Hand-over note, after the visit to the display-testing rental firm

They hire out stations in which a camera is swept round a display to measure its luminance. They want a small six-axis industrial arm to carry the camera. Units go from site to site, get knocked, stand unpowered for weeks, and are repaired by the firm's own technicians with hand tools.

- 1,000 arms a year.
- Payload 7 kg, reach 905 mm from the turning axis to the wrist centre. The load's centre lies up to 100 mm beyond the tool face and 80 mm off its axis.
- At least 220°/s on the three arm axes and 330°/s on the wrist axes.
- Return to a taught point within 0.05 mm.
- Turn at least 150° each way at the base. Bend the wrist 100° each way with the tool face empty, and roll the camera 300° each way.
- Ready to bolt into the rack, with the camera on: 65 kg at most.
- Tool face to ISO 9409-1-31.5-4-M5. Their camera weighs 1.6 kg with lens, takes 12 V and a network line, and has two M6 threads 25 mm apart.
- Racks: four M8 on 425 x 240 mm, open underneath. They also own stands for a foot with four M10 on a 160 mm square and two 6 mm pins 184 mm apart, 66 mm ahead of the turning axis.
- Nothing loose along the arm between foot and wrist: it would snag. At the wrist they also want ten signal lines and a 4 mm air line.
- It must not sag when power fails, nor lose its position in storage or during upkeep.
- Indoors, IP40. Our own 200 V controller stands beside the rack.
- Price aim: 18,000 dollars ex works, without controller and camera.

We turn, mill, grind, weld, bend sheet and assemble in house. Our regular suppliers cover castings of every kind, forgings, extrusions, plastics, rubber, gears, bearings, motor parts, electronics, heat treatment and coatings.

The designer's answer:

**What the load asks of each axis**

I split the 905 mm into a 30 mm offset from J1 to J2, a 445 mm upper arm and 430 mm from elbow to wrist. The two long links are nearly equal, so the wrist can fold back towards the shoulder. The tool face lies 115 mm beyond the wrist centre, on a 35 mm extension that carries the slip ring. With the load's centre 100 mm further out and 80 mm off axis, it is √(215² + 80²) = 229 mm from J5.

Seven kilograms is 69 N. J4 and J5 therefore see 69 × 0.229 = 15.8 N·m, and J6 sees 69 × 0.08 = 5.5 N·m. Stretched out, J2 carries 69 × 1.10 = 76 N·m from the load and, by my estimate, 110 N·m from the arm itself: 186 N·m. J3 comes to about 72 N·m. J1 only accelerates. I put the stretched inertia at 20 kg·m², so reaching 5 rad/s in 0.3 s takes 333 N·m.

**Gearing for 0.05 mm**

At 1,020 mm from J1, 0.05 mm is 10 arc-seconds. A good planetary gearbox with one arc-minute of play already gives 0.3 mm. I buy strain-wave units with crossed-roller output bearings for all six axes. Motor, belt and reducer then give:

- J1: 750 W, belt 30:40 and 80:1. 190 N·m rated, 395 peak.
- J2: 750 W, 120:1. 214 rated, 459 peak.
- J3: 400 W, 100:1. 95 rated, 204 peak.
- J4: 100 W, belt 20:36 and 50:1. 21 rated, 41 peak.
- J5: 100 W, belt 1:1 and 100:1. 23 rated, 37 peak.
- J6: 60 W, 80:1. 7 rated, 16 peak.

All cover their loads. Four motor sizes serve six axes, which helps the price.

**Where sixteen lines can run**

Nothing may hang outside, so the harness decides the layout. With single-sided shoulder and elbow joints the cables would have to pass the middle of the reducer, just where the motor wants to sit. I make shoulder, elbow and wrist forks instead. At shoulder and elbow the reducer's output bolts to the left cheek; at the wrist its case does. The right cheeks come off, and each carries a hollow stub axle in a ball bearing. At J2 the axle's bore is 113 mm and the motor's brake, which lies inside it, 71 mm, so the cables get a ring 21 mm wide, but for the brake's terminal. The motor's 111 mm flange also comes out through that bore, so a technician can pull the motor without taking the cheek off. The price is a shoulder 235 mm wide.

J1 and J4 twist the harness on their own axes, so their centres must be open. A motor in line would block them. Each has a hollow input shaft, a motor set to one side and a toothed belt. The guide tubes have bores of 26 and 17 mm. Nine lines fill 41% of the smaller one.

J5 has a belt for another reason. Reducer, motor and wrist body in line would be 17 + 70 + 54 = 141 mm across. With the motor at the fork's root, 102 mm behind the axis, the fork is about 101 mm wide at the axis and 110 mm at its root. J6 sits in line inside the wrist body. Its leads cross J5 in a loop between two clips. Network and camera supply cross J6 through a bought slip ring, because a wrapped lead would have to take two full turns from end to end.

**Motors short enough for the shoulder**

Between J2's output face and the right cover's seat there are 176 mm. Reducer and adapter take 44 + 15, which leaves 117 mm. A packaged 750 W servomotor with brake and encoder, slim enough for the axle's bore, is longer. I buy frameless stators and rotors, brakes and encoders, and turn the housings, shields and shafts. The motor is then 107.5 mm long. Housings are 6061 aluminium and shafts C45 steel with ground journals.

**Links that are light and closed**

An upper arm milled from solid would start as a block of about 157 x 176 x 603 mm, or 45 kg of aluminium. Die casting needs a costly tool for each of ten pieces and can't form the links' closed hollows with plain steel slides. At 1,000 a year and this price I choose sand castings in A356, with walls mostly 5 to 7 mm, cored and then milled at the joints. The outside is drafted 1.5° both ways from the middle plane. Iron would be over two and a half times as heavy.

The turret's floor is the hard-worked place. With 11 mm over the J1 bearing's seat I estimate 46 MPa reversed there against a fatigue limit near 60. A crack would drop the arm, and 60 / 46 = 1.3 is too little for a sand casting. Bending stress falls with the square of the thickness, so I make the floor 18 mm thick, 16 mm over the seat: 46 × (11 / 16)² = 22 MPa, and 60 / 22 = 2.7. The 5 mm more cost 0.3 kg, and are just the step to the next length of the output screws. Steel washer rings spread the output screws' load at J1 to J3.

Seven covers are moulded in white PC-ABS, mostly 2 to 2.5 mm thick. The colour goes right through, so a scrape in transit doesn't show a primer, and a broken cover is a cheap spare. Lids and panels are laser-cut sheet, which needs no tooling.

**Setting down, stopping, holding**

The foot takes the M10 and pin pattern as given. Our 465 x 320 x 15 mm aluminium plate adapts it to the rack. One pin is round and one is a diamond, so scatter in the 184 mm can't jam the foot. I allow 700 N·m of tilt at the foot. Across the 226 mm diagonal of the screws that puts 700 / 0.226 = 3.1 kN on one M10, a tenth of the 30 kN it clamps with at 150 MPa under its washer.

Every motor has a spring-applied brake. At the joints they hold 3.2 × 120 = 384 N·m at J2, 150 at J3, and 29, 32 and 11 at J4 to J6, each above its load. But J2's and J3's brakes come out with their motors, and the arm would fall on the technician. A dead motor can't bring it to its zeroing pins, so a telescopic prop on a tripod comes in the box with each arm. Its cradle straps on anywhere along the forearm, and it is set before either motor is unscrewed. It isn't in the model yet, and its hold must be worked out for poses that pull it up or sideways. Under the stretched arm, 250 mm beyond the elbow, it bears 72 / 0.25 = 288 N with J3's motor out; I choose one for 1 kN. The encoders are absolute and backed by a lithium cell behind the side lid. It has a twin socket, so the new cell goes in before the old one comes out.

J1 stops on a steel sleeve on the base, J2 and J3 on padded steel blocks, J5 on a screw head in a groove. J2's peak torque puts 459 / 0.064 = 7.2 kN on a pad.

**Order of building**

Motors and gear units are built on the bench. The J1 unit goes into the base, then its belt and motor from the rear. The turret bolts on, and the harness is drawn up through J1 and led on joint by joint. First the upper arm and then the elbow goes sideways onto its left cheek; each time the right cheek closes, and that joint's motor slides in last. The fork, wrist, covers, plate and tool follow. J4's motor later comes out by the forearm cover, J5's by the left fork cover and J1's by the connector panel, with its screws reached through the open rack.

**Check against the note**

- Reach: met, 30 + 445 + 430.5 = 905.5 mm.
- Payload: met on drive torque. J2's 186 N·m lies above the 178 N·m at which I count on full reducer life, so work that stays stretched out shortens it. By how much must be worked out from the firm's sweeps, which I have to ask for.
- Speed: met on gearing. J2 is the slowest arm axis at 240°/s, J4 and J5 run at 379°/s; no motor passes its top speed. They are rated at 3,000 rpm, so their torque above that must be checked on their curves. J2's motor could drive it at 300°/s, but its reducer would then turn at 300 / 6 × 120 = 6,000 rpm, above the 4,800 that is usual for its size in grease, so the controller holds it to 4,800 / 120 × 6 = 240°/s; the 220°/s asked takes 4,400.
- Repeatability: to be tested.
- Travel: met. Base ±170°, roll ±360°, bare wrist ±120°. With the slip ring's housings on, the upward bend ends at 110°; with the camera it must end short of the forearm.
- Mass: to be weighed. I estimate 51.3 + 4.9 + 1.9 = 58.1 kg for the arm, the plate, and the camera with its bracket.
- Tool face, camera and rack patterns: met, with four M5 on 31.5 mm, M6 at 25 mm and M8 holes at 425 x 240 mm. Foot: met in pattern; whether its two close 6 mm holes slide over both pins of their own stands is to be tested; if not, one becomes a slot.
- Lines inside, signals and air at the wrist: met, with ten lines and a 4 mm tube.
- Holding without power: met. Position kept in storage and through a cell change: met, a full cell lasts 2.4 Ah / 0.3 mA = 8,000 h, or 47 weeks. An encoder that is unplugged loses its turn count, so our controller stores the count before the plug is pulled and restores it afterwards. The encoder still knows its angle within the turn, and the count could only be wrong if the motor had moved by half a turn, which its brake prevents: met. Missed for an axis whose motor or belt has been off: it must be zeroed again. To mend that, each joint needs an absolute encoder on its output, unless the firm agrees to zeroing.
- IP40: to be tested. The seams at J1 and J4 are drawn 1 mm wide, as thick as the test wire; if it gets inside there, they must be narrowed or get a lip.
- Knocks: not shown; the shock on brakes and bearings has to be worked out, then tested.
- Hand tools: met for motors, belts and covers, which come off with hex keys, a cross-head screwdriver for the earth lugs and cutters for the cable ties; pressed bearings and pulleys must be supplied as built units.
- Volume: the processes suit 1,000 a year.
- Price: not costed, which must be done before release. Sand castings, cut sheet, bought reducers and shared motors serve it.

Four weak spots stay open. J1's bearing is allowed 580 N·m of tilt, and I estimate up to 561. That is too near for a guess: the tilt must be worked out from weighed links, and a larger bearing fitted if it is over. The harness twists hard in short lengths at J1 and J4, so it is a wear part and needs a life test. Changing those two belts means unplugging it. The drives' peak torque puts up to 28 MPa on the stop pads, which their maker must confirm, and they don't bear a crash at full speed; the controller brakes first. Should it fail to, its two-channel stop circuit, which cuts the drives and drops the brakes, has to trip by itself ahead of the stops, and earlier the faster the axis runs, which costs speed near the ends of travel; this trip is still to be designed. J1's brake holds 3.2 × 80 × 40 / 30 = 341 N·m, and from full speed it needs 20 × 5.0² / (2 × 341) = 0.73 rad, or about 42°. With J1's 20 kg·m² taken for J2 too, that one needs 20 × 4.2² / (2 × (384 − 186)) = 0.89 rad, or 51°. I put the inertia at 6 kg·m² for J3 and 0.6 for J4 and J5. J3 then needs 6 × 5.3² / (2 × (150 − 72)) = 1.08 rad, or 62°, J4 0.6 × 6.6² / (2 × (29 − 15.8)) = 0.99 rad, or 57°, and J5 0.6 × 6.6² / (2 × (32 − 15.8)) = 0.81 rad, or 46°. What an axis runs before its brake bites is added to each. J4 has no stop, but its harness needs the same guard; J6 can turn on without harm.

design.py (build123d, millimetres) builds the pieces and their assembly, and ends with product, the parts list, where each made piece names the folder of its shop programs. Its other words: bodies: what moves as one, the first standing still; joins: how the copies of a body hold; joints: a tree, each at 0 in the pose drawn; couples: gears, screws, belts and cables; cables: drawn only; order: each copy with the way it comes from, and how far; show: about six seconds of the product at work; stands: false if it is held, hung or bolted down; mounted: what a wall, door or bench holds; edge: stands at a table's edge; yearly: how many are made in a year; spec: the ratings, loads, sizes and flows of such a product; drives: what moves each axis; tools: tool points with their payload. Part 1 of 5:

FILE: design.py
"""Six-axis arm of 905 mm reach and 7 kg payload, on its plate, carrying a luminance camera.

Each link is drawn in its own frame: x forward, y to the robot's left, z up, with the upper arm upright and the forearm level.
The drives sit in the left cheeks; the right cheeks come off and carry the stub axles and the harness.
Service: the backup cell and its sockets are behind the side lid. The J1 motor leaves by the connector panel; its screws and the board are reached
from inside the rack, through the plate. The J2 and J3 motors leave through the stub axles, once the arm is on its prop; J4's by the forearm cover, J5's by the left fork cover,
and J6's forward with its reducer, once it is unplugged under the right fork cover and the two clips of its leads are off.
The belts of J1 and J4 lie round the harness: they are tensioned in place, but the harness is unplugged to change them.
Zeros: J2 and J3 are set by a pin in reamed holes under the left covers, J4 by a pin through the fork with the harness untwisted,
J1 and J5 at their metal stops, J6 by a gauge on the flange's pin hole.
Cap screws are of class 12.9; where a head bears on aluminium, it is tightened to 150 MPa under it. Screws that clamp metal go in with thread locker,
which also seals those that end in grease. Those of the plastic covers go in dry, with a nylon patch: M4 to 0.2 N m and M3 to 0.12 over its drag.
"""

import math
from collections import defaultdict
from functools import cache
from itertools import accumulate
from typing import NamedTuple

from build123d import *


CUT, KEEP = Mode.SUBTRACT, Mode.INTERSECT
FRONT, REAR, LEFT, RIGHT, UP, DOWN = (1, 0, 0), (-1, 0, 0), (0, 1, 0), (0, -1, 0), (0, 0, 1), (0, 0, -1)
FAR = 700
ALL = (-FAR, FAR)
HALF_TURN = Rot(0, 0, 180)
DRAFT = 1.5
LEAD_IN = 0.5
PRESS, SLIP = 0.008, 0.03  # how tight a bearing's rings sit on and in steel (k5, M7); a pilot or a floating ring (H7/g6)
DOWEL_PLAY = 0.05  # a dowel is pressed into one piece, and the hole in the piece that goes over it is reamed so much wider
# How tight an outer ring of each diameter sits in aluminium (N6; the two large ones P6). The bearings have C3 play;
# the seat is warmed, and the ring goes in with retaining compound, which holds it when the aluminium has grown.
SEAT_GRIP = {16: 0.011, 28: 0.013, 32: 0.014, 37: 0.014, 42: 0.014, 52: 0.017, 125: 0.04, 150: 0.044}
PITCH = {2: 0.4, 2.5: 0.45, 3: 0.5, 4: 0.7, 5: 0.8, 6: 1, 8: 1.25, 10: 1.5}
CLEARANCE = {2: 2.4, 2.5: 2.9, 3: 3.4, 4: 4.5, 5: 5.5, 6: 6.6, 8: 9, 10: 12}
CAP_HEAD = {2: (3.8, 1.5), 2.5: (4.5, 2), 3: (5.5, 2.5), 4: (7, 3), 5: (8.5, 4), 6: (10, 5), 8: (13, 6), 10: (16, 8)}  # ISO 4762: head, key
ROUND_HEAD = {("ISO7380", 2.5): (4.7, 1.5, 1.5), ("ISO7380", 3): (5.7, 1.65, 2), ("ISO7380", 4): (7.6, 2.2, 2.5), ("ISO7380", 5): (9.5, 2.75, 3),
              ("ISO7045", 3): (5.6, 2.4, 3)}  # head, height, key
BEARINGS = {"686": (6, 13, 5), "688": (8, 16, 5), "6902": (15, 28, 7), "6002": (15, 32, 9), "6805": (25, 37, 7), "6806": (30, 42, 7),
            "6808": (40, 52, 7), "6820": (100, 125, 13), "6824": (120, 150, 16)}  # bore, outside, width


class Screws(NamedTuple):
    """A set of screws. Its points lie on the tapped face, and its axis points to the heads."""
    points: list
    axis: tuple
    size: float
    length: float
    grip: float
    through: float = 0  # the tapped wall's thickness, where the thread runs right through
    kind: str = "ISO4762"

    @property
    def tap_depth(self):
        return self.through + 2 * PITCH[self.size] if self.through else math.ceil(self.length - self.grip + 1.5 * PITCH[self.size])

    @property
    def drill_depth(self):
        return self.tap_depth + (0 if self.through else 2 * PITCH[self.size])

    @property
    def counterbore(self):
        return math.ceil(CAP_HEAD[self.size][0] + 0.5)


class Dowels(NamedTuple):
    """Dowel pins that stand half in each of two faces."""
    points: list
    axis: tuple
    d: float
    length: float

    @property
    def depth(self):
        return self.length / 2 + 0.5

    def wider(self, play):
        return self._replace(d=self.d + play)


class Seat(NamedTuple):
    """A machined bore with a flat floor. Its axis points out of the mouth."""
    mouth: tuple
    axis: tuple
    d: float
    depth: float


class Key(NamedTuple):
    """A parallel key to DIN 6885 A, on the +x side of a shaft that stands along z."""
    width: float
    d: float
    middle: float
    run_out: int = 0  # toward which end of the shaft its keyway is open

    @property
    def name(self):
        return "Key" if self.width == max(KEYS) else f"Key {self.width}x{KEYS[self.width][0]}"

    @property
    def floor(self):
        return facing((self.d / 2 - KEYS[self.width][1], 0, self.middle), FRONT)

    @property
    def roof(self):
        """How far from the axis the hub's keyway reaches."""
        return self.d / 2 - KEYS[self.width][1] + self.width + 0.3


class Motor(NamedTuple):
    """A servomotor built from parts. Its mounting face is z = 0, its shaft points up, and its sockets face +x."""
    watts: int
    body_d: float
    flange: tuple  # diameter, across the flats in x and y, thickness
    mount: tuple  # screw circle, angle from x, screw
    pilot_d: float  # on the large motors wider than the wave generator, which so leaves with its motor
    stator: tuple  # diameter, length, grams
    rotor: tuple  # diameter, bore, grams
    bearing: str
    nose: tuple  # shoulder above the face, diameter, length
    brake: tuple  # diameter, length, screw circle, N m, grams
    encoder: tuple  # diameter, length, grams
    screw: float
    seal: tuple = ()  # bore, outside, width
    circlip: tuple = ()  # DIN 472, behind the front bearing: groove, thickness, width

    @property
    def wall(self):
        return BEARINGS[self.bearing][2]

    @property
    def housing_end(self):
        return -(self.wall + self.stator[1] + 2 * SPIGOT)

    @property
    def shield_end(self):
        return self.housing_end - self.wall + 0.5

    @property
    def brake_end(self):
        return self.shield_end - self.brake[1]

    @property
    def end(self):
        return self.brake_end - self.encoder[1]

    @property
    def large(self):
        return self.nose[1] > 10

    @property
    def tail_d(self):
        return self.nose[1] if self.large else SMALL_TAIL

    @property
    def front(self):
        """The shoulder that the front bearing lies against."""
        return MOTOR_LIP if self.circlip else 0

    @property
    def pilot_height(self):
        return self.front + SEAL_FACE + self.seal[2] if self.seal else MOTOR_LIP

    @property
    def socket(self):
        """The power socket's middle (radius, height) and its width."""
        return self.body_d / 2 + (3.5 if self.large else 2.5), self.housing_end + SPIGOT + 4.5, 16 if self.large else 8


class Reducer(NamedTuple):
    """A strain wave unit with a crossed-roller output bearing. Its input face is z = 0, and its output points up."""
    size: int
    ratio: int
    flange: tuple  # diameter, thickness
    body_d: float
    length: float
    pilot: tuple  # diameter, height, O-ring cord
    case: tuple  # screw circle, angles, screw
    hub: tuple  # diameter, thickness, bore, height above the case
    output: tuple  # screw circle, angles, screw
    gear: tuple  # diameter, width
    grams: tuple  # case, output, wave generator
    torque: tuple  # N m: limit of the average load, repeated peak


class Belt(NamedTuple):
    """An HTD belt with its two pulleys."""
    pitch: int
    length: int
    width: float
    teeth: tuple  # motor pulley, driven pulley
    groove: tuple  # diameter, depth, radius at the tips
    cord: float  # pitch line above the pulley's tips
    pulley: tuple  # length, rim thickness
    lift: float  # of the motor pulley's rim above the motor's face
    pull: int  # working pull, N

    def tip_r(self, which):
        return round(self.teeth[which] * self.pitch / math.tau - self.cord, 2)

    @property
    def centres(self):
        """Where the belt lies taut: its length is 2 C + pi (D + d) / 2 + (D - d)^2 / 4 C."""
        free, step = self.length - self.pitch * sum(self.teeth) / 2, (self.teeth[1] - self.teeth[0]) * self.pitch / math.pi
        return round((free + math.sqrt(free ** 2 - 2 * step ** 2)) / 4, 1)

    @property
    def take_up(self):
        """How far the motor plate slides in its slots, each way."""
        return self.pitch / 2


def bearing_seat(bearing, in_steel=False):
    """Diameter and depth of the bore that grips an outer ring."""
    _, outside, width = BEARINGS[bearing]
    return outside - (PRESS if in_steel else SEAT_GRIP[outside]), width


def spaced(count, first=0):
    return tuple(first + 360 * k / count for k in range(count))


def circle_of(d, angles, z=0):
    return [(d / 2 * math.cos(math.radians(a)), d / 2 * math.sin(math.radians(a)), z) for a in angles]


def at_y(y, places):
    return [(x, y, z) for x, z in places]


def facing(point, axis, x_dir=None):
    return Plane(point, x_dir=x_dir or (UP if axis[0] else FRONT), z_dir=axis)


# ---------------------------------------------------------------- axes
J2_X, J2_Z = 30, 395
ARM_LENGTH = 445
J4_Z, FOREARM_LENGTH = 20, 430
FLANGE_X, TOOL_X = 80, 115
# The bare arm's ranges, kept by the controller; all but J4 and J6 have a stop just beyond. With the camera on, J5 must end short of the forearm.
# With the connector flange on, the controller ends J5's upward swing at -110, short of the fittings on the fork.
RANGE = {"J1": (-170, 170), "J2": (-100, 135), "J3": (-136, 153), "J4": (-270, 270), "J5": (-120, 120), "J6": (-360, 360)}
SPEED = {"J1": 285, "J2": 240, "J3": 303, "J4": 378.75, "J5": 378.75, "J6": 606}
POSE = {"J1": 75, "J2": -35, "J3": 93, "J4": -48, "J5": 73, "J6": 39}

# ---------------------------------------------------------------- drives
SPIGOT, MOTOR_LIP, ENCODER_BASE = 3, 2.5, 3
RATED_RPM, OVERLOAD, EFFICIENCY = 3000, 3, 0.75
TOP_RPM = {750: 6000, 400: 6000, 100: 6500, 60: 8500}  # what each size of motor is wound for
KEYS = {5: (14, 3), 3: (14, 1.8), 2: (6, 1.2)}  # DIN 6885 A, by width and height: length, depth in the shaft
END_WASHERS = {14: (5.3, 20, 2), 8: (3.2, 12, 1.5), 6: (2.7, 8, 0.8)}  # on a shaft of that diameter: bore, outside, thickness
END_SCREWS = {14: (5, 12, "ISO7380", 0.5), 8: (3, 6, "ISO7380", 0.3), 6: (2.5, 6, "ISO4762", 0.5)}  # ... and how far the hub stands over the shaft's end
PULLEY_WELL = (12.5, 3)  # sinks the end screw and its washer in a small pulley
PULLEY_RELIEF = (16, 1)  # J1's motor pulley clears the shaft's step, and bears on its spacer alone
BRAKE_TAB = {71: 13.5, 56: 11, 39: 5.5, 32: 6}  # how far each brake's terminal stands out
SMALL_TAIL, SHIELD_SLOT = 6, 2.5  # on the small motors: the shaft under brake and encoder; how deep the shield's screws are sunk under the brake
FLAT, MOTOR_CORD, O_RING_SQUEEZE = 0.5, 1, 0.78
WAVE_WASHER = (1, 0.2)  # fitted height, and how much higher it is drawn
WAVE_STRIPS = {16: (0.2, 1.5), 28: (0.4, 1.7), 32: (0.4, 2)}  # behind an outer ring of that diameter: the washer's strip and free height
UNIT_PILOT = (8, 0.8)  # the encoder's pilot is so much wider than the shaft; the height of it and of the brake's
HUB_WALL, HUB_END, ENCODER_BACK = 2, 1.2, 2.5  # of the hubs of brake and encoder; the encoder hub's closed end; the encoder's back wall
RING_LUGS = {3: (6, 10, 2.5), 4: (9, 14, 4)}  # eye, length, height of the barrel; the eye is 1 thick
MOTOR_750 = Motor(750, 88, (111, 90, 90, 8), (100, 45, 5), 83, (76, 46, 1050), (44, 19, 330), "6002", (10, 14, 18), (71, 22, 62, 3.2, 520), (44, 16, 70), 3,
                  (15, 26, 5), (33.7, 1.2, 3.2))
MOTOR_400 = Motor(400, 68, (87, 70, 70, 7.5), (78, 45, 4), 65, (56, 42, 500), (32, 19, 130), "6902", (10, 14, 18), (56, 20, 48, 1.5, 300), (38, 16, 55), 3,
                  MOTOR_750.seal, (29.4, 1.2, 2.9))
MOTOR_100 = Motor(100, 43, (57, 44, 44, 5), (50, 45, 3), 22, (35, 30, 140), (19, 10, 35), "688", (0, 8, 7.3), (39, 14, 31, 0.32, 95), (35, 10, 22), 2)
MOTOR_60 = Motor(60, 36, (50, 52, 37, 5), (43, 25, 3), 22, (28, 26, 75), (16, 10, 18), "688", (5, 6, 5), (32, 14, 24, 0.14, 62), (28, 10, 15), 2, (8, 15, 3))
# The wrist's brakes hold 29, 32 and 11 N m at J4, J5 and J6, where load moments of 16.2, 16.2 and 6.86 N m are allowed.
MOTORS = {"J1": MOTOR_750, "J2": MOTOR_750, "J3": MOTOR_400, "J4": MOTOR_100, "J5": MOTOR_100, "J6": MOTOR_60}
# The gear sets have their trade sizes, those of J5 and J6 in the ultra-flat series; cases and hubs are supplied to the robot maker's drawing.
# J1's roller race carries the whole arm: at 111 across it is allowed a tilting moment of 580 N m.
REDUCERS = {
    "J1": Reducer(32, 80, (156, 12), 134, 44, (113, 2.5, 1.5), (146, spaced(12, 15), 5), (111, 15, 32, 4), (66, spaced(12, 15), 8), (81, 12),
                  (2750, 1150, 350), (217, 395)),
    "J2": Reducer(32, 120, (142, 12), 113, 44, (113, 2.5, 1.5), (132, spaced(12, 225), 5), (88, 15, 0, 4), (66, spaced(12, 15), 8), (81, 12),
                  (1900, 850, 450), (281, 459)),
    "J3": Reducer(25, 100, (110, 10), 86, 38, (86, 2.5, 1.5), (102, spaced(12, 345), 4), (68, 14, 0, 4), (52, spaced(12), 6), (63, 10),
                  (870, 410, 220), (140, 204)),
    "J4": Reducer(20, 50, (93, 8), 72, 28, (72, 2, 1.5), (84, spaced(8, 22.5), 4), (56, 11, 20, 3), (36, spaced(8, 22.5), 4), (51, 8),
                  (560, 220, 100), (34, 56)),
    "J5": Reducer(17, 100, (72, 6), 58, 17, (58, 0, 0), (65, spaced(8), 3), (47, 7, 10, 2.5), (35, (*range(50, 131, 20), *range(230, 311, 20)), 3), (43, 6),
                  (200, 95, 45), (27, 37)),
    "J6": Reducer(14, 80, (65, 9), 53, 14, (50, 1.5, 1), (60, tuple(a + b for b in (0, 180) for a in (-46, -23, -11, 1, 24, 46)), 2.5),
                  (40, 5, 8, -1), (15, spaced(6), 3), (35, 5), (220, 60, 40), (7.7, 16)),
}
BELTS = {"J1": Belt(5, 340, 12, (30, 40), (3.2, 2.1, 0.5), 0.57, (18.5, 4), 10, 215), "J4": Belt(3, 147, 6, (20, 36), (2, 1.2, 0.3), 0.38, (7.1, 0.8), 3.5, 65),
         "J5": Belt(3, 264, 6, (20, 20), (2, 1.2, 0.3), 0.38, (7.1, 0.8), 3.5, 65)}
J6_O_RING = 52  # it lies in a groove of the case's face, so that the thin adapter's whole recess centres the pilot
INPUT_PLATE = {"J1": 10, "J2": 15, "J3": 13, "J4": 8, "J5": 3, "J6": 5}  # adapter, input housing or cap behind each reducer
HOUSING_PLAY = {"J1": 0.16, "J4": 2 * SLIP}  # of each input housing in its seat; J1's is milled, J4's bored
LEDGE = {"J1": 11, "J2": 12, "J3": 9, "J4": 9}  # the casting's wall that takes the reducer's screws
MOTOR_FACE = {"J1": -58, "J4": -36.5, "J5": 0}  # of the belt drives, from the reducer's input face
MOTOR_PLATE = {"J1": 6, "J4": 3, "J5": 3}
# plate: the motor plate's width, its corners, and the gap by which it leaves the harness; seal: the lip seal on the input shaft's collar;
# pulley: the width of its key, and how tight it is shrunk on; half of that is left when it runs at 80 C
HOLLOW = {"J1": dict(bearing="6808", seats=(-7.5, -24), bore=34, bell=(72, 100, 68), screws=(86, (35, 95, -35, -95), 6, 16), plate=(101, 16, 26), pulley=(3, 0.06),
                     tube=(26, 94), v_ring=(4, 6), circlip=(30.3, 1.5, 3.6), seal=(45, 52, 4), bundle=20),
          "J4": dict(bearing="6805", seats=(-7, -23), bore=21, bell=(43, 60, 42), screws=(51, (45, 85, -45, -85), 3, 8), plate=(46, 4, 24), pulley=(2, 0.045),
                     tube=(17, 63), v_ring=(4, 6), circlip=(19, 1.2, 2.6), seal=(30, 37, 4), bundle=14)}  # V-ring: section, fitted width; DIN 471: groove, thickness, width
TUBE_SHOULDER, TUBE_NOSE, SEAL_FACE = 3, 3.5, 1.5
# The outer bearing locates J5's input shaft; the inner one slides in the flexspline's hub, with end room behind it
J5_SHAFT = dict(outer="688", inner="686", collar=10.5, cam=8, seat=(-2, 3), end_room=0.3)
OVERRUN = 1  # degrees from the end of a range to its stop
STOP_BLOCKS = {"J2": (3, 10, 30), "J3": (2, 7, 24)}  # screws through it, degrees beyond the outer ones, height
# Width, height and thickness of the pads. They bear the drives' peak torque at 28 and 19 MPa; the links meet 3 degrees past their ranges,
# which leaves no stroke to catch the arm at full speed, so the controller brakes it first.
STOP_PADS = {"J2": (13, 22, 6), "J3": (18, 13, 5)}
STOP_DOWELS = {"J2": (8, (15, 45)), "J3": (6, (10, 20))}  # they take the blow into the reducer's flange: diameter, degrees from the first screw
STOP_PLAY = 0.1  # of a stop block on its dowels, which it meets before its screws
WASHER_RINGS, WASHER_RING_T = {8: (48, 79), 6: (38, 66)}, 4  # under the output screws of that size: bore and outside
J4_ZERO_PIN = (66, 30, 3)  # circle, angle and diameter of the holes in reducer case and fork that line up at J4's zero
ZERO_PINS = {"J2": (154, 172, 5), "J3": (136, 40, 4)}  # the same in each left cheek and the link beside it, with the upper arm upright and the forearm level
STOP_GRIP, STOP_NOTCH, STOP_TRACK = 20, 10, 2  # the block under its screws' heads; J2's notches for them, and the depth of its track in the turret's web
STUB_AXLES = {"J2": ("6824", 120, 113, 9), "J3": ("6820", 98, 90, 7), "J5": ("6806", 29, 25, 6)}  # bearing, seat, bore, seat length
STUB_COLLAR, STUB_FLOAT = 2.5, 0.5
HARNESS_BRACKET = ((26, 18), (8, 50), (14, 4), (16, 12))  # width and reach of foot, tongue and head; pitch of the holes and their place
CABLE_TIE = (3.6, 1.1, 40)  # width, thickness, place on the tongue
J4_GROMMET = (17.7, -9, -3)  # diameter and limits from the reducer's output face: it grips the harness in the guide tube, which turns with the fork

# ---------------------------------------------------------------- plate and base
PLATE_X, PLATE_Y, PLATE_T = (-305, 160), (-160, 160), 15
PLATE_HOLE, PLATE_EDGE = 9, 20
PLATE_OPENING = 185
FOOT, FOOT_R, FOOT_TOP, FOOT_SEAT = 200, 20, (19, 29), 14
FOOT_POCKET, FOOT_POCKET_HEIGHT = (94, 106, 80), 16
SEAM_Z, SEAM_GAP = 197.5, 1
BASE_R = (97, 110)
BASE_WALL = 7
BOX_X, BOX_Y, BOX_Z = -157, 66, (3, 186, 196)
BOX_BLEND = 12  # between the box and the round body
BOX_BROW = ((0, -2), (3, 0), (8, 1))  # the top rounds down to the panel: distance from the box's end, and rise
BUTTRESS = (-78, 47, 22, 88)  # x, y, radius, top
STOP_X, STOP_BOSS = -120, 36
BOTTOM_SEAT, BOTTOM_HOLE, BASE_FLOOR = Seat((0, 0, 0), DOWN, 180, 5), 158, 14
J1_FACE = 178  # the reducer's input face
J1_SEAT, J1_HOLE = Seat((0, 0, J1_FACE - 6), UP, REDUCERS["J1"].flange[0], 4), 122
BELT_RELIEF = ([(-44, 160), (-75, 160), (-91, 170), (-120, 170)], 36)  # roof line and half width of the room for the J1 belt's lifted bight
SHEET, PANEL_T = 2, 4
PANEL_Y, PANEL_Z, PANEL_WINDOW = (-65, 65), (5, 183), ((-53, 53), (10.5, 172))
LID = [(-152, 10), (-116, 10), (-114, 88), (-92, 96), (-92, 174), (-152, 174)]
LID_WINDOW = ((-143, -108), (100, 156))
FOOT_WASHER = (10.5, 20, 2)  # ISO 7089
FOOT_SCREWS = Screws([(x, y, 0) for x in (-80, 80) for y in (-80, 80)], UP, 10, 30, FOOT_SEAT + FOOT_WASHER[2], PLATE_T)
FOOT_DOWELS = Dowels([(66, -92, 0), (66, 92, 0)], UP, 6, 16)  # a round pin that places the foot, and a diamond pin that clocks it
DIAMOND_LAND, DIAMOND_WIDTH = 1, 5  # of that pin's head: each land, and across the relief
DIAMOND_GRIP = 0.02  # its ground shank is r6 in the plate's H7, so that it can't turn
STOP_SEAT = Seat((STOP_X, 0, SEAM_Z), UP, 24, 3)  # for the stop sleeve's foot
STOP_SCREW = Screws([(STOP_X, 0, SEAM_Z - STOP_SEAT.depth)], UP, 8, 25, 11, 16.5)
STOP_SLEEVE = 13
BOTTOM_SCREWS = Screws(circle_of(169, spaced(6, 30), BOTTOM_SEAT.depth), DOWN, 4, 10, SHEET, BASE_FLOOR - BOTTOM_SEAT.depth, "ISO7380")
PANEL_SCREWS = Screws([(BOX_X, y, z) for y, z in ((59, 13), (59, 90), (59, 174), (-59, 13), (-59, 110), (-59, 174))], REAR, 4, 10, PANEL_T)
LID_SCREWS = Screws(at_y(BOX_Y, [(-147, 23), (-122, 23), (-147, 166), (-98, 166)]), LEFT, 3, 6, SHEET)
MAIN_SOCKET, USER_SOCKET, LAN_SOCKET, AIR_PORTS = (-26, 60), (32, 34), (13, 161), [(36, 124), (36, 88)]  # y, z on the panel
HOOD, MAIN_CUTOUT, SOCKET_LENGTH, PLUG_LENGTH, GLAND_D = (52, 84), (36, 68), 50, 108, 52
GLAND_FLUTES, GLAND_FLATS = 36, 48
HOOD_RIBS = (62, 5, 0.8)  # pitch, width and height of the ribs along socket and hood
USER_THREAD, LAN_THREAD, AIR_THREAD = (20, 1), (16, 1), (10, 1)
SOCKET_BACK, AIR_BACK = 12, 6
EARTH_SCREWS = Screws([(BOX_X, y, 138) for y in (8, -22)], FRONT, 4, 5, 1, PANEL_T)
SOCKET_SCREWS = Screws([(BOX_X - PANEL_T, MAIN_SOCKET[0] + y, MAIN_SOCKET[1] + z) for y in (-16, 16) for z in (-47, 47)], REAR, 4, 8, 4, PANEL_T)
BOARD, BOARD_X, STANDOFF = (64, 92, 1.6), 25, (4.2, 8)
BOARD_HOLES = [(x, y) for x in (-27.5, 27.5) for y in (-41.5, 41.5)]
BOARD_PLUGS = {**{f"J{k + 1}": (8 + 14 * (k // 3), 22 * (k % 3 - 1)) for k in range(6)}, "trunk": (-24, -10), "battery": (-24, 26)}
BOARD_Z = BOTTOM_SEAT.depth - SHEET + STANDOFF[1]
BATTERY, BATTERY_AT = (14.5, 50), (-132, BOX_Y - 10, 103)
BATTERY_SOCKET = ((-122, -109), (BOX_Y - 13, BOX_Y), (128, 144))  # two ports in parallel: the new cell is plugged in before the old one is pulled

# ---------------------------------------------------------------- turret
# A row: place along the link; back, the two ends of its corner, the two ends of the front corner, front;
# half width at each end of the corners and at the crown; then any sideways shift and tilt.
TURRET_Z = SEAM_Z + SEAM_GAP
TURRET_ROWS = ((TURRET_Z, -140, -105, -72, 12, 45, 80, 80.5, 101.5, 110), (238, -141, -104, -72, 12, 39, 76, 85, 104, 112),
               (260, -136, -103, -72, 11, 36, 58, 88, 105, 113), (288, -117, -102, -71, 14, 36, 48, 91, 106, 114),
               (330, -111, -97, -66, 28, 47, 58, 94, 108, 116, 0, 10), (362, -100, -89, -63, 44, 61, 70, 95, 110, 117, 0, 20),
               (J2_Z, -84, -77, -61, 61, 77, 84, 96, 111, 117.5, 0, 30))
TURRET_WALL, TURRET_FLOOR, TURRET_SKIRT = 7, (220, 238, 239), 204
SADDLE_Z = 280
TURRET_GAP = (((-140, 251), (-60, SADDLE_Z), (62, SADDLE_Z), (120, 226)), 24, (-63, 63), 12)  # floor line, its bends, walls, corners
GAP_BLEND = 4  # on the inner edges of the cheeks, here and on the upper arm
TURRET_SPLIT_Y, TURRET_SPLIT_Z = -56, 227
CAP_Y, CAP_EDGE = 98, (22, 513, 170)  # the shoulder cap's seat, and the centre and radius of its lower edge
SHOULDER_COVER_Y = -90
TURRET_PAD = (J2_Z - 163, 49, 24, (88, 113))  # height, length, width, from and to in y
TURRET_LUG = (125, 200, 219, 236, 8, 16)  # tip, underside, top at tip and root, half width at tip and root
TURRET_WINDOW = ((-28, 28), (250, 267))
ISLAND_RELIEF = ((-37, 37), 256)  # cast below the split face, where the cutter can't reach beside the right pad
J1_OUTPUT_SEAT = Seat((0, 0, TURRET_FLOOR[0]), DOWN, REDUCERS["J1"].hub[0], 2)
SADDLE_SEAT, SADDLE_HOLE, TURRET_HOLE = Seat((0, 0, SADDLE_Z), UP, 98, SHEET), 80, 46
J2_OUTPUT_Y = 86
J2_OUTPUT_SEAT, J2_POCKET = Seat((J2_X, J2_OUTPUT_Y - 2, J2_Z), RIGHT, REDUCERS["J2"].hub[0], 2), 145
SADDLE_SCREWS = Screws(circle_of(89, (0, 180, 270), SADDLE_Z - SHEET), UP, 3, 8, SHEET, 11, "ISO7380")
TURRET_THREADS = [Screws([(x, side * TURRET_PAD[3][1], TURRET_PAD[0]) for x in (-12.5, 12.5)], (0, side, 0), 8, 16, 0) for side in (1, -1)]
TURRET_CHEEK_SCREWS = Screws(at_y(TURRET_SPLIT_Y, [(-82, 236), (-79, 255), (76, 236), (66, 251)]), RIGHT, 6, 16, 6)
TURRET_DOWELS = Dowels(at_y(TURRET_SPLIT_Y, [(-50, 250), (46, 250)]), RIGHT, 6, 16)
COVER_WALL, COVER_GAP = 2.5, 0.4
CAP_SCREWS = Screws(at_y(CAP_Y, [(35, 456), (86, 374), (-35, 372)]), LEFT, 4, 10, COVER_WALL)
SHOULDER_COVER_SCREWS = Screws(at_y(SHOULDER_COVER_Y, [(59, 456), (-53, 376), (64, 322), (-46, 237), (44, 237)]), RIGHT, 4, 10, COVER_WALL)
TURRET_CHEEK_POCKET = [(-36, 250), (36, 250), (56, 262), (54, 330), (20, 420), (-30, 420), (-43, 380), (-60, 345), (-62, 262)]
STRAP, STRAP_PITCH, STRAP_RIB, STRAP_GAP = (82, 10), 72, 8, 12
TURRET_STRAP = (0, SHOULDER_COVER_Y, 305)
TURRET_EARTH = Screws([(-45, SHOULDER_COVER_Y, 287)], RIGHT, 4, 8, 1)
LIFTING_RING = (18, 9, 34, 6)  # its boss and that one's height, the ring and its section

# ---------------------------------------------------------------- upper arm
ARM_ROWS = ((-8, -86, -84, -76, 64, 72, 75, 46, 55, 58), (40, -88, -86, -78, 59, 67, 70, 46, 55, 58), (80, -88, -86, -78, 47, 55, 58, 46, 55, 58),
            (120, -88, -86, -78, 38, 45, 48, 50, 57, 60), (160, -89, -86, -78, 34, 42, 45, 61, 70, 73), (200, -91, -87, -77, 34, 40, 43, 76, 85, 88),
            (240, -88, -84, -74, 35, 41, 44, 85, 93, 96), (300, -83, -79, -70, 39, 45, 49, 87, 96, 101), (370, -78, -74, -66, 50, 57, 61, 88, 97, 103),
            (420, -75, -71, -63, 60, 68, 72, 88, 97, 103), (ARM_LENGTH, -74, -70, -62, 62, 70, 74, 88, 97, 103))
ARM_WALL = 6
DRUM_R, DRUM_Y = (82, 84), 61
ARM_GAP = (((-115, 196), (13, 340), (48, 150)), 32, (-60, 60), 20)
ARM_SPLIT_Y, ARM_SPLIT_Z = -48, 120
ELBOW_COVER_Y, ELBOW_COVER_EDGE = 84, (103, 478, 263)
ARM_POCKET = [(-66, 312), (-30, 272), (22, 250), (34, 262), (36, 340), (48, 390), (0, 440), (-62, 400)]  # under each elbow cover
J2_FACE = J2_OUTPUT_Y - REDUCERS["J2"].length
J2_SEAT, J2_HOLE = Seat((0, DRUM_Y, 0), LEFT, REDUCERS["J2"].flange[0], DRUM_Y - J2_FACE + INPUT_PLATE["J2"]), 118
J2_BEARING_SEAT = Seat((0, -DRUM_Y, 0), RIGHT, *bearing_seat("6824"))
J3_OUTPUT_Y = 76
J3_OUTPUT_SEAT, J3_POCKET = Seat((0, J3_OUTPUT_Y - 2, ARM_LENGTH), RIGHT, REDUCERS["J3"].hub[0], 2), 128
ACCESS_X, ACCESS_Y, ACCESS_Z, ACCESS_WINDOW = -90, (-44, 44), (0, 150), ((-30, 30), (32, 134))
ACCESS_SCREWS = Screws([(ACCESS_X, y, z) for y in (-37, 37) for z in (8, 142)], REAR, 3, 6, SHEET, kind="ISO7380")
ARM_PAD = (-92, 180, 54, 23)  # face, height, length, width
ARM_THREADS = Screws([(ARM_PAD[0], y, ARM_PAD[1]) for y in (-15, 15)], REAR, 6, 9, 0)
ARM_CHEEK_SCREWS = [Screws(at_y(ARM_SPLIT_Y, [(-74, 131), (30, 131)]), RIGHT, 6, 16, 6), Screws(at_y(ARM_SPLIT_Y, [(-76, 214), (26, 208)]), RIGHT, 6, 35, 25)]
# The cheek is centred by its stub axle in the elbow's bearing, and only clocked by this dowel, in a slot that points at J3
ARM_DOWELS, ARM_DOWEL_SLOT = Dowels(at_y(ARM_SPLIT_Y, [(0, 129)]), RIGHT, 6, 12), 8
ELBOW_COVER_SCREWS = {side: Screws(at_y(side * ELBOW_COVER_Y, [(62, ARM_LENGTH), (-62, ARM_LENGTH), (-70, 299), (31, 236), *midway]), (0, side, 0), 4, 10, COVER_WALL)
                      for side, midway in ((1, [(43, 335)]), (-1, []))}
ARM_STRAP = (-12, -ELBOW_COVER_Y, 345)

# ---------------------------------------------------------------- elbow and forearm (rows along x: back is the top)
ELBOW_X, J4_SEAM = 108, 287
ELBOW_ROWS = ((0, -75, -73, -70, 70, 73, 75, 55, 57.5, 58.5), (35, -75, -73, -68, 61, 66, 68, 52, 57.5, 58.5), (70, -75, -73, -63, 45, 55, 57, 43, 57, 58.5),
              (ELBOW_X, -75, -73, -62, 33, 45, 47, 39, 56, 57.5))
FOREARM_ROWS = (ELBOW_ROWS[-1], (160, -75, -73, -63, 28, 39, 41, 39, 56, 57.5), (220, -74, -72, -63, 26, 37, 39, 39, 55, 57), (J4_SEAM, -73, -71, -63, 25, 35, 37, 39, 54, 56))
ELBOW_Y = 58
FOREARM_WALL, JOINT_FLANGE, JOINT_WINDOW = 5, 12, ((-31, 31), (-24, 59))
ELBOW_WINDOW = (JOINT_WINDOW[0], (-24, 31))
J3_FACE = J3_OUTPUT_Y - REDUCERS["J3"].length
J3_SEAT, J3_HOLE = Seat((0, ELBOW_Y, 0), LEFT, REDUCERS["J3"].flange[0], ELBOW_Y - J3_FACE + INPUT_PLATE["J3"]), 93
J3_BEARING_SEAT = Seat((0, -ELBOW_Y, 0), RIGHT, *bearing_seat("6820"))
ELBOW_THREADS = Screws([(50, y, 76) for y in (-35, 35)], UP, 5, 10, 0)
FOREARM_THREADS = Screws([(214.5, y, 75.5) for y in (-25, 25)], UP, 5, 9, 0)
TOP_PAD = 16
JOINT_SEAT, JOINT_BOSS, JOINT_WASHER = 19, (21.5, 8), (5.3, 10, 1)  # from the joint to the spot faces; length and radius of their bosses
FOREARM_SCREWS = Screws([(ELBOW_X, y, J4_Z + z) for y in (-40, 40) for z in (-37, 37)], FRONT, 5, 30, JOINT_SEAT + JOINT_WASHER[2], JOINT_FLANGE)
FOREARM_DOWELS = Dowels([(ELBOW_X, y, J4_Z) for y in (-43, 43)], FRONT, 5, 12)
DRIVER_HOLE, HOLE_PLUG = 12, (12.5, 8)  # the way for the spot-facing drill and the driver
J4_FACE = 262
J4_SEAT, J4_HOLE = Seat((J4_SEAM, 0, J4_Z), FRONT, REDUCERS["J4"].flange[0], J4_SEAM - J4_FACE + INPUT_PLATE["J4"]), 72
BELLY_X, BELLY_Z, BELLY_WINDOW = (ELBOW_X, J4_SEAM), -30, ((128, 240), (-33, 33))
BELLY_SCREWS = Screws([(x, y, BELLY_Z) for x in (120, 226) for y in (-37, 37)], DOWN, 3, 8, COVER_WALL)

# ---------------------------------------------------------------- fork and wrist (from the wrist centre)
FORK_X = J4_SEAM + SEAM_GAP - FOREARM_LENGTH
FORK_ROWS = ((FORK_X, -53, -51, -43, 45, 53, 55, 44, 53, 55, 2), (-70, -52, -50, -42, 43, 51, 53, 43, 51.5, 53, 3), (0, -50, -48, -41, 41, 48, 50, 41.5, 49, 50.5, 4.5))
FORK_GAP = (((-98, 66), (-72, 44), (-72, -44), (-98, -66)), 12, (-60, 27), 2)
FORK_SPLIT_Y, FORK_COVER_Y, FORK_COVER_WALL = -31, {1: 47, -1: -38}, 2
SCALLOP = (70, 50)  # diameter and start of the relief for the J6 ring at each end of J5's travel
FORK_ROOM, FORK_WINDOW = ((-133, -77), (-21, 34.5), (-45, 45)), ((-132, -77), (-36, 36))
J4_OUTPUT_SEAT, FORK_HOLE, FORK_ACCESS = Seat((FORK_X, 0, 0), REAR, REDUCERS["J4"].hub[0], 2), 26, 45
FORK_BACK_FACE = (44, -134.5, -131.5)  # diameter and limits of the seat for the J4 output screws
J5_FACE = 40.5
J5_SEAT = Seat((0, FORK_COVER_Y[1], 0), LEFT, REDUCERS["J5"].flange[0], FORK_COVER_Y[1] - J5_FACE + REDUCERS["J5"].flange[1])
J5_BORE = Seat((0, J5_SEAT.mouth[1] - J5_SEAT.depth, 0), LEFT, REDUCERS["J5"].body_d + 1, 9)
J5_MOTOR_X = -BELTS["J5"].centres
J5_POCKETS, J5_MOTOR_HOLE, J5_PLATE = [((-128.5, -75.5), (-42, 42)), ((-90, -10), (-21, 21))], ((-127, -77), (-29, 29)), (46, 80)
FORK_CHEEK_SCREWS = Screws(at_y(FORK_SPLIT_Y, [(x, z) for x in (-121, -90) for z in (-42, 42)]), RIGHT, 4, 10, 2.5)
FORK_DOWELS = Dowels(at_y(FORK_SPLIT_Y, [(-106, -43), (-106, 43)]), RIGHT, 4, 10)
FORK_CHEEK_WINDOW = ((-130, -88), (-35, 35))
FORK_COVER_SCREWS = {side: Screws(at_y(y, [(-136, -41), (-136, 41), (30, -28), (30, 28), *midway]), (0, side, 0), 3, 8, FORK_COVER_WALL, 7 * (side < 0))
                     for (side, y), midway in zip(FORK_COVER_Y.items(), ([(-45, -43), (-45, 43)], []))}
FORK_PAD = ((-140, -84), (-25, 39), 53.5)
AIR_PLATE = [(-132, -24), (-84, -24), (-84, 13), (-127, 13), (-127, -8), (-132, -8)]
AIR_OUTLETS = [*((x, y) for x in (-114, -104, -94) for y in (-11, 0)), (-124, -16)]
AIR_WINDOW = ((-127, -90), (-15, 4))  # under the air plate, for the manifold of the optional valves
AIR_PLATE_SCREWS = Screws([(x, y, FORK_PAD[2]) for x in (-116, -89) for y in (-19, 8)], UP, 3, 8, PANEL_T, kind="ISO7380")
HAND_SOCKET, AIR_OUTLET = (-123, 26), (-102, 26)
HAND_FLANGE, HAND_BODY, HAND_HOLE = (24, 2), (18, 12), 12  # the socket's square flange, its body and cap, and the hole for its back
HAND_SCREWS = Screws([(HAND_SOCKET[0] + x, HAND_SOCKET[1] + y, FORK_PAD[2]) for x in (-9, 9) for y in (-9, 9)], UP, 2.5, 6, HAND_FLANGE[1])
FORK_THREADS = Screws([(293.5 - FOREARM_LENGTH, y, FORK_PAD[2]) for y in (-16, 7)], UP, 3, 6, 0)
J6_FACE = 57
WRIST_X = (-44, J6_FACE - INPUT_PLATE["J6"])
WRIST_ROWS = ((WRIST_X[0], -27, -26, -23, 23, 26, 27, 24, 28.5, 29, -2), (-20, -37, -36, -33, 33, 36, 37, 24, 28.5, 29, -2),
              (10, -40, -39, -36, 36, 39, 40, 24, 28.5, 29, -2), (WRIST_X[1], -35, -34, -31, 33, 37, 40, 24, 28.5, 29, -2))
WRIST_Y, WRIST_WALL = (-29, 25), 6
WRIST_MOUTH, WRIST_WINDOW = (52, 39), ((-18, 14), (-15, 15))  # the J6 motor's way in, across and over its flats; the rear window
J5_STOP_GROOVE = (28.5, 10, 3.5)  # radius, width, depth: the head of a screw in the cheek runs in it
J5_STOP_SCREW = Screws([(-J5_STOP_GROOVE[0], FORK_SPLIT_Y, 0)], LEFT, 5, 6, 0, FORK_SPLIT_Y - FORK_COVER_Y[-1])
# The wrist's leads are plugged in a pocket of the fork's cheek, under the right cover
PLUG_POCKET, PLUG_FLOOR, PLUG_X = ((-94, -58), (-25.5, 35.5), 5), FORK_COVER_Y[-1] + 2.5, -93
# Each mated pair: its place in z, its width, height and length. The 200 V pair lies 8 from the next, behind a rib of the holder
PLUG_PAIRS = {"Wrist connector": (25, 13, 8, 25), "Slip ring connector": (3.5, 14, 7, 22), "Encoder connector": (-16.5, 10, 7, 22)}
PLUG_EAR, PLUG_LATCH = 1.5, (5, 2.5)  # the ears each side of the holder; the latch's width and height
HOLDER_X, HOLDER_Z, HOLDER_HEIGHT = (-88, -78), (-24.5, 34.5), 10.5
HOLDER_SCREWS = Screws(at_y(PLUG_FLOOR, [(sum(HOLDER_X) / 2, z) for z in (-7.5, 14.5)]), RIGHT, 3, 12, 7.5, FORK_SPLIT_Y - PLUG_FLOOR)
FORK_EARTH = Screws(at_y(FORK_COVER_Y[-1], [(-75, 40), (-66, 40)]), RIGHT, 3, 6, 1, FORK_SPLIT_Y - FORK_COVER_Y[-1], "ISO7045")
FORK_LUGS = (REAR, (1, 0, -1))  # which way the wires leave them: to the base, and to the wrist
# A clip on the cheek and one in the wrist grip the two ends of J5's loop, so that no stroke reaches a plug
FLAT_CLIP, CLIP_PITCH = (15, 8, 6), 21  # width, length and height of its saddle; its screws
FORK_CLIP, WRIST_CLIP = facing((-42, FORK_COVER_Y[-1], 22), RIGHT).location, facing((-27, -2, 0), REAR).location
WRIST_RIB, WRIST_RIB_FACE = (10, 10), (31, 12)  # thickness and height of the rib under that clip; length and width of its milled face
J5_LINER = (22, 30, 1)  # bore of the guide tube in J5's stub axle; diameter and thickness of its collar
J5_OUTPUT_SEAT = Seat((0, WRIST_Y[1], 0), LEFT, REDUCERS["J5"].hub[0], WRIST_Y[1] - J5_FACE + REDUCERS["J5"].length)
J5_BEARING_SEAT = Seat((0, WRIST_Y[0], 0), RIGHT, *bearing_seat("6806"))
WRIST_PLATE = ((-26, 22), (-24, 24))
WRIST_PLATE_SCREWS = Screws([(WRIST_X[0], y, z) for y in (-21, 17) for z in (-19, 19)], REAR, 2.5, 6, SHEET)
J6_LEAD_HOLE = (35, 3.5)  # angle on the screw circle and diameter of the way for the slip ring's lead
CABLE_BUSH, BUSH_COLLAR = (3, 3.55, 30), 5  # lines that way through wrist body, adapter and reducer flange
CHIN = (80, -19, 24)  # the ear of the J6 adapter under the reducer's ring: diameter, and its sides
CHIN_SCREWS = Screws(circle_of(73, (148, 202), -INPUT_PLATE["J6"]), UP, 2.5, 10, INPUT_PLATE["J6"])
# These dowels pass through the adapter, and stand as far in the reducer's flange as in the wrist body
J6_DOWELS = Dowels(circle_of(REDUCERS["J6"].case[0], (-35, 145), -INPUT_PLATE["J6"]), UP, 2.5, 14)
J6_DOWEL_DEPTH = J6_DOWELS.depth - INPUT_PLATE["J6"] / 2
J6_DOWEL_PLAY = 0.2  # in the reducer's flange: its pilot centres it, and the dowels only line up its screw holes

# ---------------------------------------------------------------- flange (ISO 9409-1-31.5-4-M5) and camera; z runs along J6 from the wrist centre, x is up
FLANGE_D, FLANGE_RECESS, FLANGE_PCD = 40, 20, 31.5
FLANGE_BACK = J6_FACE + REDUCERS["J6"].length
EXTENSION_D, EXTENSION_PILOT = 44, 5
EXTENSION_SCREWS = Screws(circle_of(FLANGE_PCD, (0, 90, 180, 270), FLANGE_X), UP, 5, 30, 24, FLANGE_X - FLANGE_BACK)
GREASE_SCREW = Screws([(0, 0, FLANGE_X - 5)], UP, 3, 4, 0, 6, "ISO7045")  # shuts J6's grease port, in the floor of the recess
FLANGE_DOWEL = Dowels(circle_of(FLANGE_PCD, (315,), FLANGE_X), UP, 5, 8)
TOOL_DOWEL = Dowels(circle_of(FLANGE_PCD, (270,), TOOL_X), UP, 5, 8)
SLIP_RING_D, SLIP_RING_Z = 74, (70, 95, 99, 108)
CONNECTOR_BOXES = [((-8, 16), (27, 62), (99, 112)), ((-24, 20), (-61, -32), (99, 112))]
BOX_SLOPE = ((38, 96), (65, 103))  # radius and height where the housings' backs start and end their rise, which clears the fork's underside
BOX_SCREWS, RING_SCREW = [(12, 58), (16, -36), (16, -57)], (-21.5, -22.5)
BOX_CORNER, BOX_JACK = [(-25, -55), (-25, -62), (-14, -62)], ((-29.5, -24), (-53, -37), (99, 110))  # of the right housing
BOX_PLUG, BOX_BOOT, THUMB_SCREW = ((-13.5, -8), (29.5, 56.5), (98, 111)), (11.5, 15), (4, 7, 20)  # on the left housing: diameter, length, pitch
CLIP_ANGLES, CLIP_R, LEAD_D = (20, 200), (32, 45), 6.5
CLIP_SCREWS = Screws(circle_of(2 * CLIP_R[0], CLIP_ANGLES, SLIP_RING_Z[2]), UP, 3, 4, 1, 3.8, "ISO7045")
BRACKET_T, BRACKET_X, BRACKET_Y = 10, (-62, 40), (-30, 30)
BRACKET_SEAT = Seat((0, 0, TOOL_X - 2), DOWN, FLANGE_D, 2)
CAMERA_Z = BRACKET_SEAT.mouth[2] + BRACKET_T
CAMERA, CAMERA_FOOT = ((-42, 122), (-50, 75), (CAMERA_Z + 1, CAMERA_Z + 53)), 60

LENS = [(39, 0), (39, 9), (31, 9), (31, 18), (22, 18), (22, 40), (23.5, 42), (23.5, 92), (25, 94), (25, 106), (21, 106), (20, 101)]
C_MOUNT = (25.4, 0.794, 4)  # 1-32 UN: diameter, pitch, length
TOOL_SCREWS = Screws(circle_of(FLANGE_PCD, spaced(4, 45), TOOL_X), UP, 5, 10, 3.5)
FOOT_PLATE_SCREWS = Screws([(-52, y, CAMERA_Z) for y in (-20, 20)], DOWN, 5, 16, BRACKET_T)
CAMERA_SCREWS = Screws([(CAMERA[0][0], 0, CAMERA_Z + z) for z in (15, 40)], REAR, 6, 20, 13)
# Each lead runs from its connector housing to its clip, and from there to the camera's underside
CAMERA_LEADS = [([(-28.5, 43, 104.5), (-31, 43, 104.5), (-47, 50, 103), (-53, 66, 101), (-47, 82, 100), (-30, 88, 100), (6, 79, 102), (28, 51, 104)],
                 [(42, -30, 90), (46, -75, 68), (56, -108, 56), (20, -114, 86), (-28, -98, 110),
                  (-75, -80, 124), (-124, -42, 128), (-104, 5, 120), (-70, 42, 128), (CAMERA[0][0], 42, 146)]),
                ([(-8, -61, 105), (-8, -65, 105), (-11, -75, 105), (-18, -82, 105), (-29, -85, 105), (-39, -82, 105), (-46, -75, 105), (-49, -64, 105),
                  (-47, -55, 105), (-42, -46, 104), (-38, -36, 104)], [(-52, 28, 104), (-64, 56, 120), (-58, 60, 142), (CAMERA[0][0], 60, 146)])]
MAIN_CABLE = [(0, 0), (20, 1), (55, 18), (84, 62), (95, 125)]  # behind and below the gland

# Where each reducer's input face lies on its link
DRIVE = {"J1": facing((0, 0, J1_FACE), UP).location, "J2": facing((0, J2_FACE, 0), LEFT).location, "J3": facing((0, J3_FACE, 0), LEFT).location,
         "J4": facing((J4_FACE, 0, J4_Z), FRONT).location, "J5": facing((0, J5_FACE, 0), RIGHT).location, "J6": facing((J6_FACE, 0, 0), FRONT).location}
# ... and where it lies on the link that its output is screwed to
OUTPUT = {"J1": DRIVE["J1"], "J2": Pos(J2_X, 0, J2_Z) * DRIVE["J2"], "J3": Pos(0, 0, ARM_LENGTH) * DRIVE["J3"],
          "J4": Pos(-FOREARM_LENGTH, 0, -J4_Z) * DRIVE["J4"], "J5": DRIVE["J5"], "J6": Pos(0, 0, J6_FACE)}


def point(frame, p=(0, 0, 0)):
    return tuple(round(v, 5) + 0 for v in (frame * Pos(*p)).position)


def way(frame, axis):
    return tuple(round(v, 8) + 0 for v in (frame * Pos(*axis)).position - frame.position)


def moved(pattern, frame):
    return pattern._replace(points=[point(frame, p) for p in pattern.points], axis=way(frame, pattern.axis))


def case_screws(joint):
    """Through the reducer's flange and the plate behind it, into the casting."""
    r, plate = REDUCERS[joint], INPUT_PLATE[joint]
    circle, angles, size = r.case
    length = {"J1": 30, "J2": 35, "J3": 30, "J4": 25, "J5": 16, "J6": 20}[joint]
    if joint == "J5":
        return Screws(circle_of(circle, angles, r.flange[1]), DOWN, size, length, r.flange[1] + plate, J5_FACE - r.flange[1] - FORK_GAP[2][1])
    return Screws(circle_of(circle, angles, -plate), UP, size, length, r.flange[1] + plate, LEDGE.get(joint, 0))


def output_screws(joint):
    """Through the link into the output, at J1 to J3 with a washer ring; at J5 and J6 from inside the cup into the link."""
    r = REDUCERS[joint]
    circle, angles, size = r.output
    axis, length, grip, through = {"J1": (UP, 30, 17 + WASHER_RING_T, 0), "J2": (UP, 25, 12 + WASHER_RING_T, 0), "J3": (UP, 20, 8 + WASHER_RING_T, 0),
                                   "J4": (UP, 12, 5.5, 0), "J5": (DOWN, 12, r.hub[1], 8), "J6": (DOWN, 8, r.hub[1], 4)}[joint]
    return Screws(circle_of(circle, angles, r.length), axis, size, length, grip, through)


def mount_screws(joint):
    """Through the motor's flange into its plate or adapter."""
    m = MOTORS[joint]
    circle, a, size = m.mount
    length, through = {"J1": (14, 6), "J2": (14, 0), "J3": (12, 0), "J4": (8, 3), "J5": (8, 3), "J6": (8, 3)}[joint]
    return Screws(circle_of(circle, (a, 180 - a, 180 + a, -a)), DOWN, size, length, m.flange[3], through)


def shield_screws(m):
    grip = m.housing_end - m.shield_end - SHIELD_SLOT * (not m.large)
    return Screws(circle_of((m.body_d + m.stator[0]) / 2, spaced(4, 45), m.housing_end), DOWN, m.screw, {750: 16, 400: 12}.get(m.watts, 6), grip)


def brake_screws(m):
    """Through the encoder's base and the brake, into the shield."""
    return Screws(circle_of(m.brake[2], spaced(3, 60), m.shield_end), DOWN, m.screw, 30 if m.large else 20, m.brake[1] + ENCODER_BASE, m.wall + 2.5)


def shaft_end_screw(d, z, axis):
    size, length, kind, gap = END_SCREWS[d]
    return Screws([(0, 0, z)], axis, size, length, END_WASHERS[d][2] + gap, kind=kind)


def end_screw(m):
    """Clamps a pulley or wave generator on the shaft's nose: M5 to 5 kN, M3 to 2 kN."""
    return shaft_end_screw(m.nose[1], m.nose[0] + m.nose[2], UP)


def j5_end_screw():
    return shaft_end_screw(input_d("J5"), input_end("J5"), DOWN)


def motor_key(m):
    shoulder, d, length = m.nose
    return Key(5, d, shoulder + length / 2) if m.large else Key(2, d, shoulder + length - KEYS[2][0] / 2, 1)


def input_key(joint):
    """Under the driven pulley."""
    if joint == "J5":
        return Key(2, input_d(joint), input_end(joint) + KEYS[2][0] / 2, -1)
    return Key(HOLLOW[joint]["pulley"][0], input_d(joint), (input_end(joint) + HOLLOW[joint]["seats"][1]) / 2)


def tail_screw(m):
    """Through the encoder's back: draws the hubs of encoder and brake, which sit on the shaft's flat, against the rear bearing."""
    size, length, kind = (4, 10, "ISO7380") if m.large else (2.5, 6, "ISO4762")
    return Screws([(0, 0, m.end + ENCODER_BACK + HUB_END + 0.5)], DOWN, size, length, HUB_END + 0.3, kind=kind)


def zero_holes(joint):
    """J2 and J3: the reamed hole in the moving link's side, the one through the left cheek under its cover, and that cheek's thickness."""
    circle, angle, d = ZERO_PINS[joint]
    side, inner, outer = {"J2": (DRUM_Y, TURRET_GAP[2][1], CAP_Y), "J3": (ELBOW_Y, ARM_GAP[2][1], ELBOW_COVER_Y)}[joint]
    blind, through = (Dowels(circle_of(circle, (angle,), y - point(DRIVE[joint])[1]), UP, d, 3 * d) for y in (side, outer))
    return moved(blind, DRIVE[joint]), moved(through, OUTPUT[joint]), outer - inner


def j4_zero_hole(gap=0):
    """At the face of the reducer's case, or so far ahead of it."""
    (circle, angle, d), r = J4_ZERO_PIN, REDUCERS["J4"]
    return Dowels(circle_of(circle, (angle,), r.length - r.hub[3] + gap), UP, d, 4)


def plate_screws(joint):
    """Through the slots of a belt drive's motor plate."""
    if joint == "J5":
        return Screws([(J5_MOTOR_X + x, y, 0) for x in (-14, 14) for y in (-35, 35)], DOWN, 3, 8, MOTOR_PLATE[joint], J5_FACE - FORK_ROOM[1][1])
    circle, angles, size, length = HOLLOW[joint]["screws"]
    return Screws(circle_of(circle, angles, MOTOR_FACE[joint] + MOTOR_PLATE[joint]), DOWN, size, length, MOTOR_PLATE[joint])


def strap_screws(strap):
    return Screws([(strap[0] + side * STRAP_PITCH / 2, *strap[1:]) for side in (-1, 1)], RIGHT, 3, 8, SHEET)


def motor_earth(m):
    """The housing's own earth screw, on a flat in front of the power socket."""
    return Screws([(m.body_d / 2 - FLAT, 0, m.socket[1] + 19.5)], FRONT, 3, 6 if m.large else 4, 1, (m.body_d - m.stator[0]) / 2 - FLAT, "ISO7045")


# Where the harness is tied before it twists in J1 and J4: on the tongue's face, with z along the tongue and x toward the foot
ANCHOR = {"J1": facing((-HOLLOW["J1"]["bundle"] / 2, 0, J1_FACE + MOTOR_FACE["J1"]), DOWN, REAR).location,
          "J4": facing((ELBOW_X + SHEET, 0, J4_Z + HOLLOW["J4"]["bundle"] / 2), REAR).location}
ANCHOR_SCREWS = Screws([(HARNESS_BRACKET[3][1], side * HARNESS_BRACKET[3][0] / 2, 0) for side in (-1, 1)], UP, 3, 8, SHEET)
J4_ANCHOR_SCREWS = moved(ANCHOR_SCREWS, Pos(0, 0, SHEET))._replace(axis=DOWN)  # there the tongue reaches back through the elbow's window
J1_ANCHOR_THREADS = moved(ANCHOR_SCREWS._replace(through=MOTOR_PLATE["J1"]), DRIVE["J1"].inverse() * ANCHOR["J1"])
FLAT_CLIP_SCREWS = Screws([(0, side * CLIP_PITCH / 2, 0) for side in (-1, 1)], UP, 3, 6, 1.5, kind="ISO7380")
FORK_CLIP_SCREWS = moved(FLAT_CLIP_SCREWS._replace(through=FORK_SPLIT_Y - FORK_COVER_Y[-1]), FORK_CLIP)
WRIST_CLIP_SCREWS = moved(FLAT_CLIP_SCREWS, WRIST_CLIP)
SLIP_RING_SCREWS = Screws(circle_of(REDUCERS["J6"].case[0], (78, 258)), UP, 2.5, 20, 16, INPUT_PLATE["J6"])


# ================================================================ features that many pieces share
def block(x, y, z, mode=Mode.ADD, r=0, along=Axis.Z):
    """A box between the given limits, its edges along one axis rounded to r."""
    (x0, x1), (y0, y1), (z0, z1) = sorted(x), sorted(y), sorted(z)
    box = Solid.make_box(x1 - x0, y1 - y0, z1 - z0, Plane((x0, y0, z0)))
    add(box.fillet(r, box.edges().filter_by(along)) if r else box, mode=mode)


def turn(profile, plane=Plane.XY, mode=Mode.ADD):
    """Revolves a profile of (radius, height) about the plane's normal."""
    drill([plane.origin], plane.z_dir, profile, mode, plane.x_dir)


def drill(points, axis, profile, mode=CUT, x_dir=None):
    """The same revolved profile at several places."""
    corners = [p for p, q in zip(profile, [*profile[1:], profile[0]]) if math.dist(p, q) > 1e-6]
    with BuildSketch(Plane.XZ, mode=Mode.PRIVATE) as section:
        Polygon(*corners, align=None)
    shape = Solid.revolve(section.sketch.face(), 360, Axis.Z)
    add([facing(p, tuple(axis), x_dir).location * shape for p in points], mode=mode)


def rod(d, z0, z1):
    return [(0, z0), (d / 2, z0), (d / 2, z1), (0, z1)]


def ring(bore, d, z0, z1):
    return [(bore / 2, z0), (d / 2, z0), (d / 2, z1), (bore / 2, z1)]


def stepped(outside, inside, lead=LEAD_IN):
    """A turned profile from its steps [z0, d, z1, d, z2 ...] outside and inside, with a lead-in on every outer corner."""
    def corners(steps):
        return [(d / 2, z) for z0, d, z1 in zip(steps[::2], steps[1::2], steps[2::2]) if z1 > z0 for z in (z0, z1)]
    outline = [Vector(*p) for p in corners(outside) + corners(inside or [outside[0], 0, outside[-1]])[::-1]]
    profile = []
    for a, b, c in zip([outline[-1], *outline], outline, [*outline[1:], outline[0]]):
        size = min(lead, 0.4 * (b - a).length, 0.4 * (c - b).length)
        broken = b.X > 0 and (b - a).cross(c - b).Z > 0 and size > 0.1
        profile += [b - (b - a).normalized() * size, b + (c - b).normalized() * size] if broken else [b]
    return [(round(p.X, 3), round(p.Y, 3)) for p in profile]


def tap(screws):
    core = (screws.size - PITCH[screws.size]) / 2
    profile = [(0, 0), (screws.size / 2, 0), (screws.size / 2, -screws.tap_depth), (core, -screws.tap_depth),
               (core, -screws.drill_depth), (0, -screws.drill_depth - 0.36 * core)]
    drill(screws.points, screws.axis, profile)


def clear(screws, sunk=0):
    """Clearance holes, counterbored for so far above the heads' seat."""
    hole, head = CLEARANCE[screws.size] / 2, screws.counterbore / 2
    top = [(head, screws.grip), (head, screws.grip + sunk)] if sunk else []
    drill(screws.points, screws.axis, [(0, 0), (hole, 0), (hole, screws.grip), *top, (0, screws.grip + sunk)])


def ream(dowels, side, depth=None):
    """H7 holes for the dowels, in the piece on that side of the joint."""
    r, deep = dowels.d / 2, depth or dowels.depth
    drill(dowels.points, dowels.axis, [(x, side * z) for x, z in ((0, 0), (r + 0.3, 0), (r, 0.3), (r, deep), (r - 0.1, deep), (r - 0.1, deep + 1), (0, deep + 1 + 0.36 * r))])
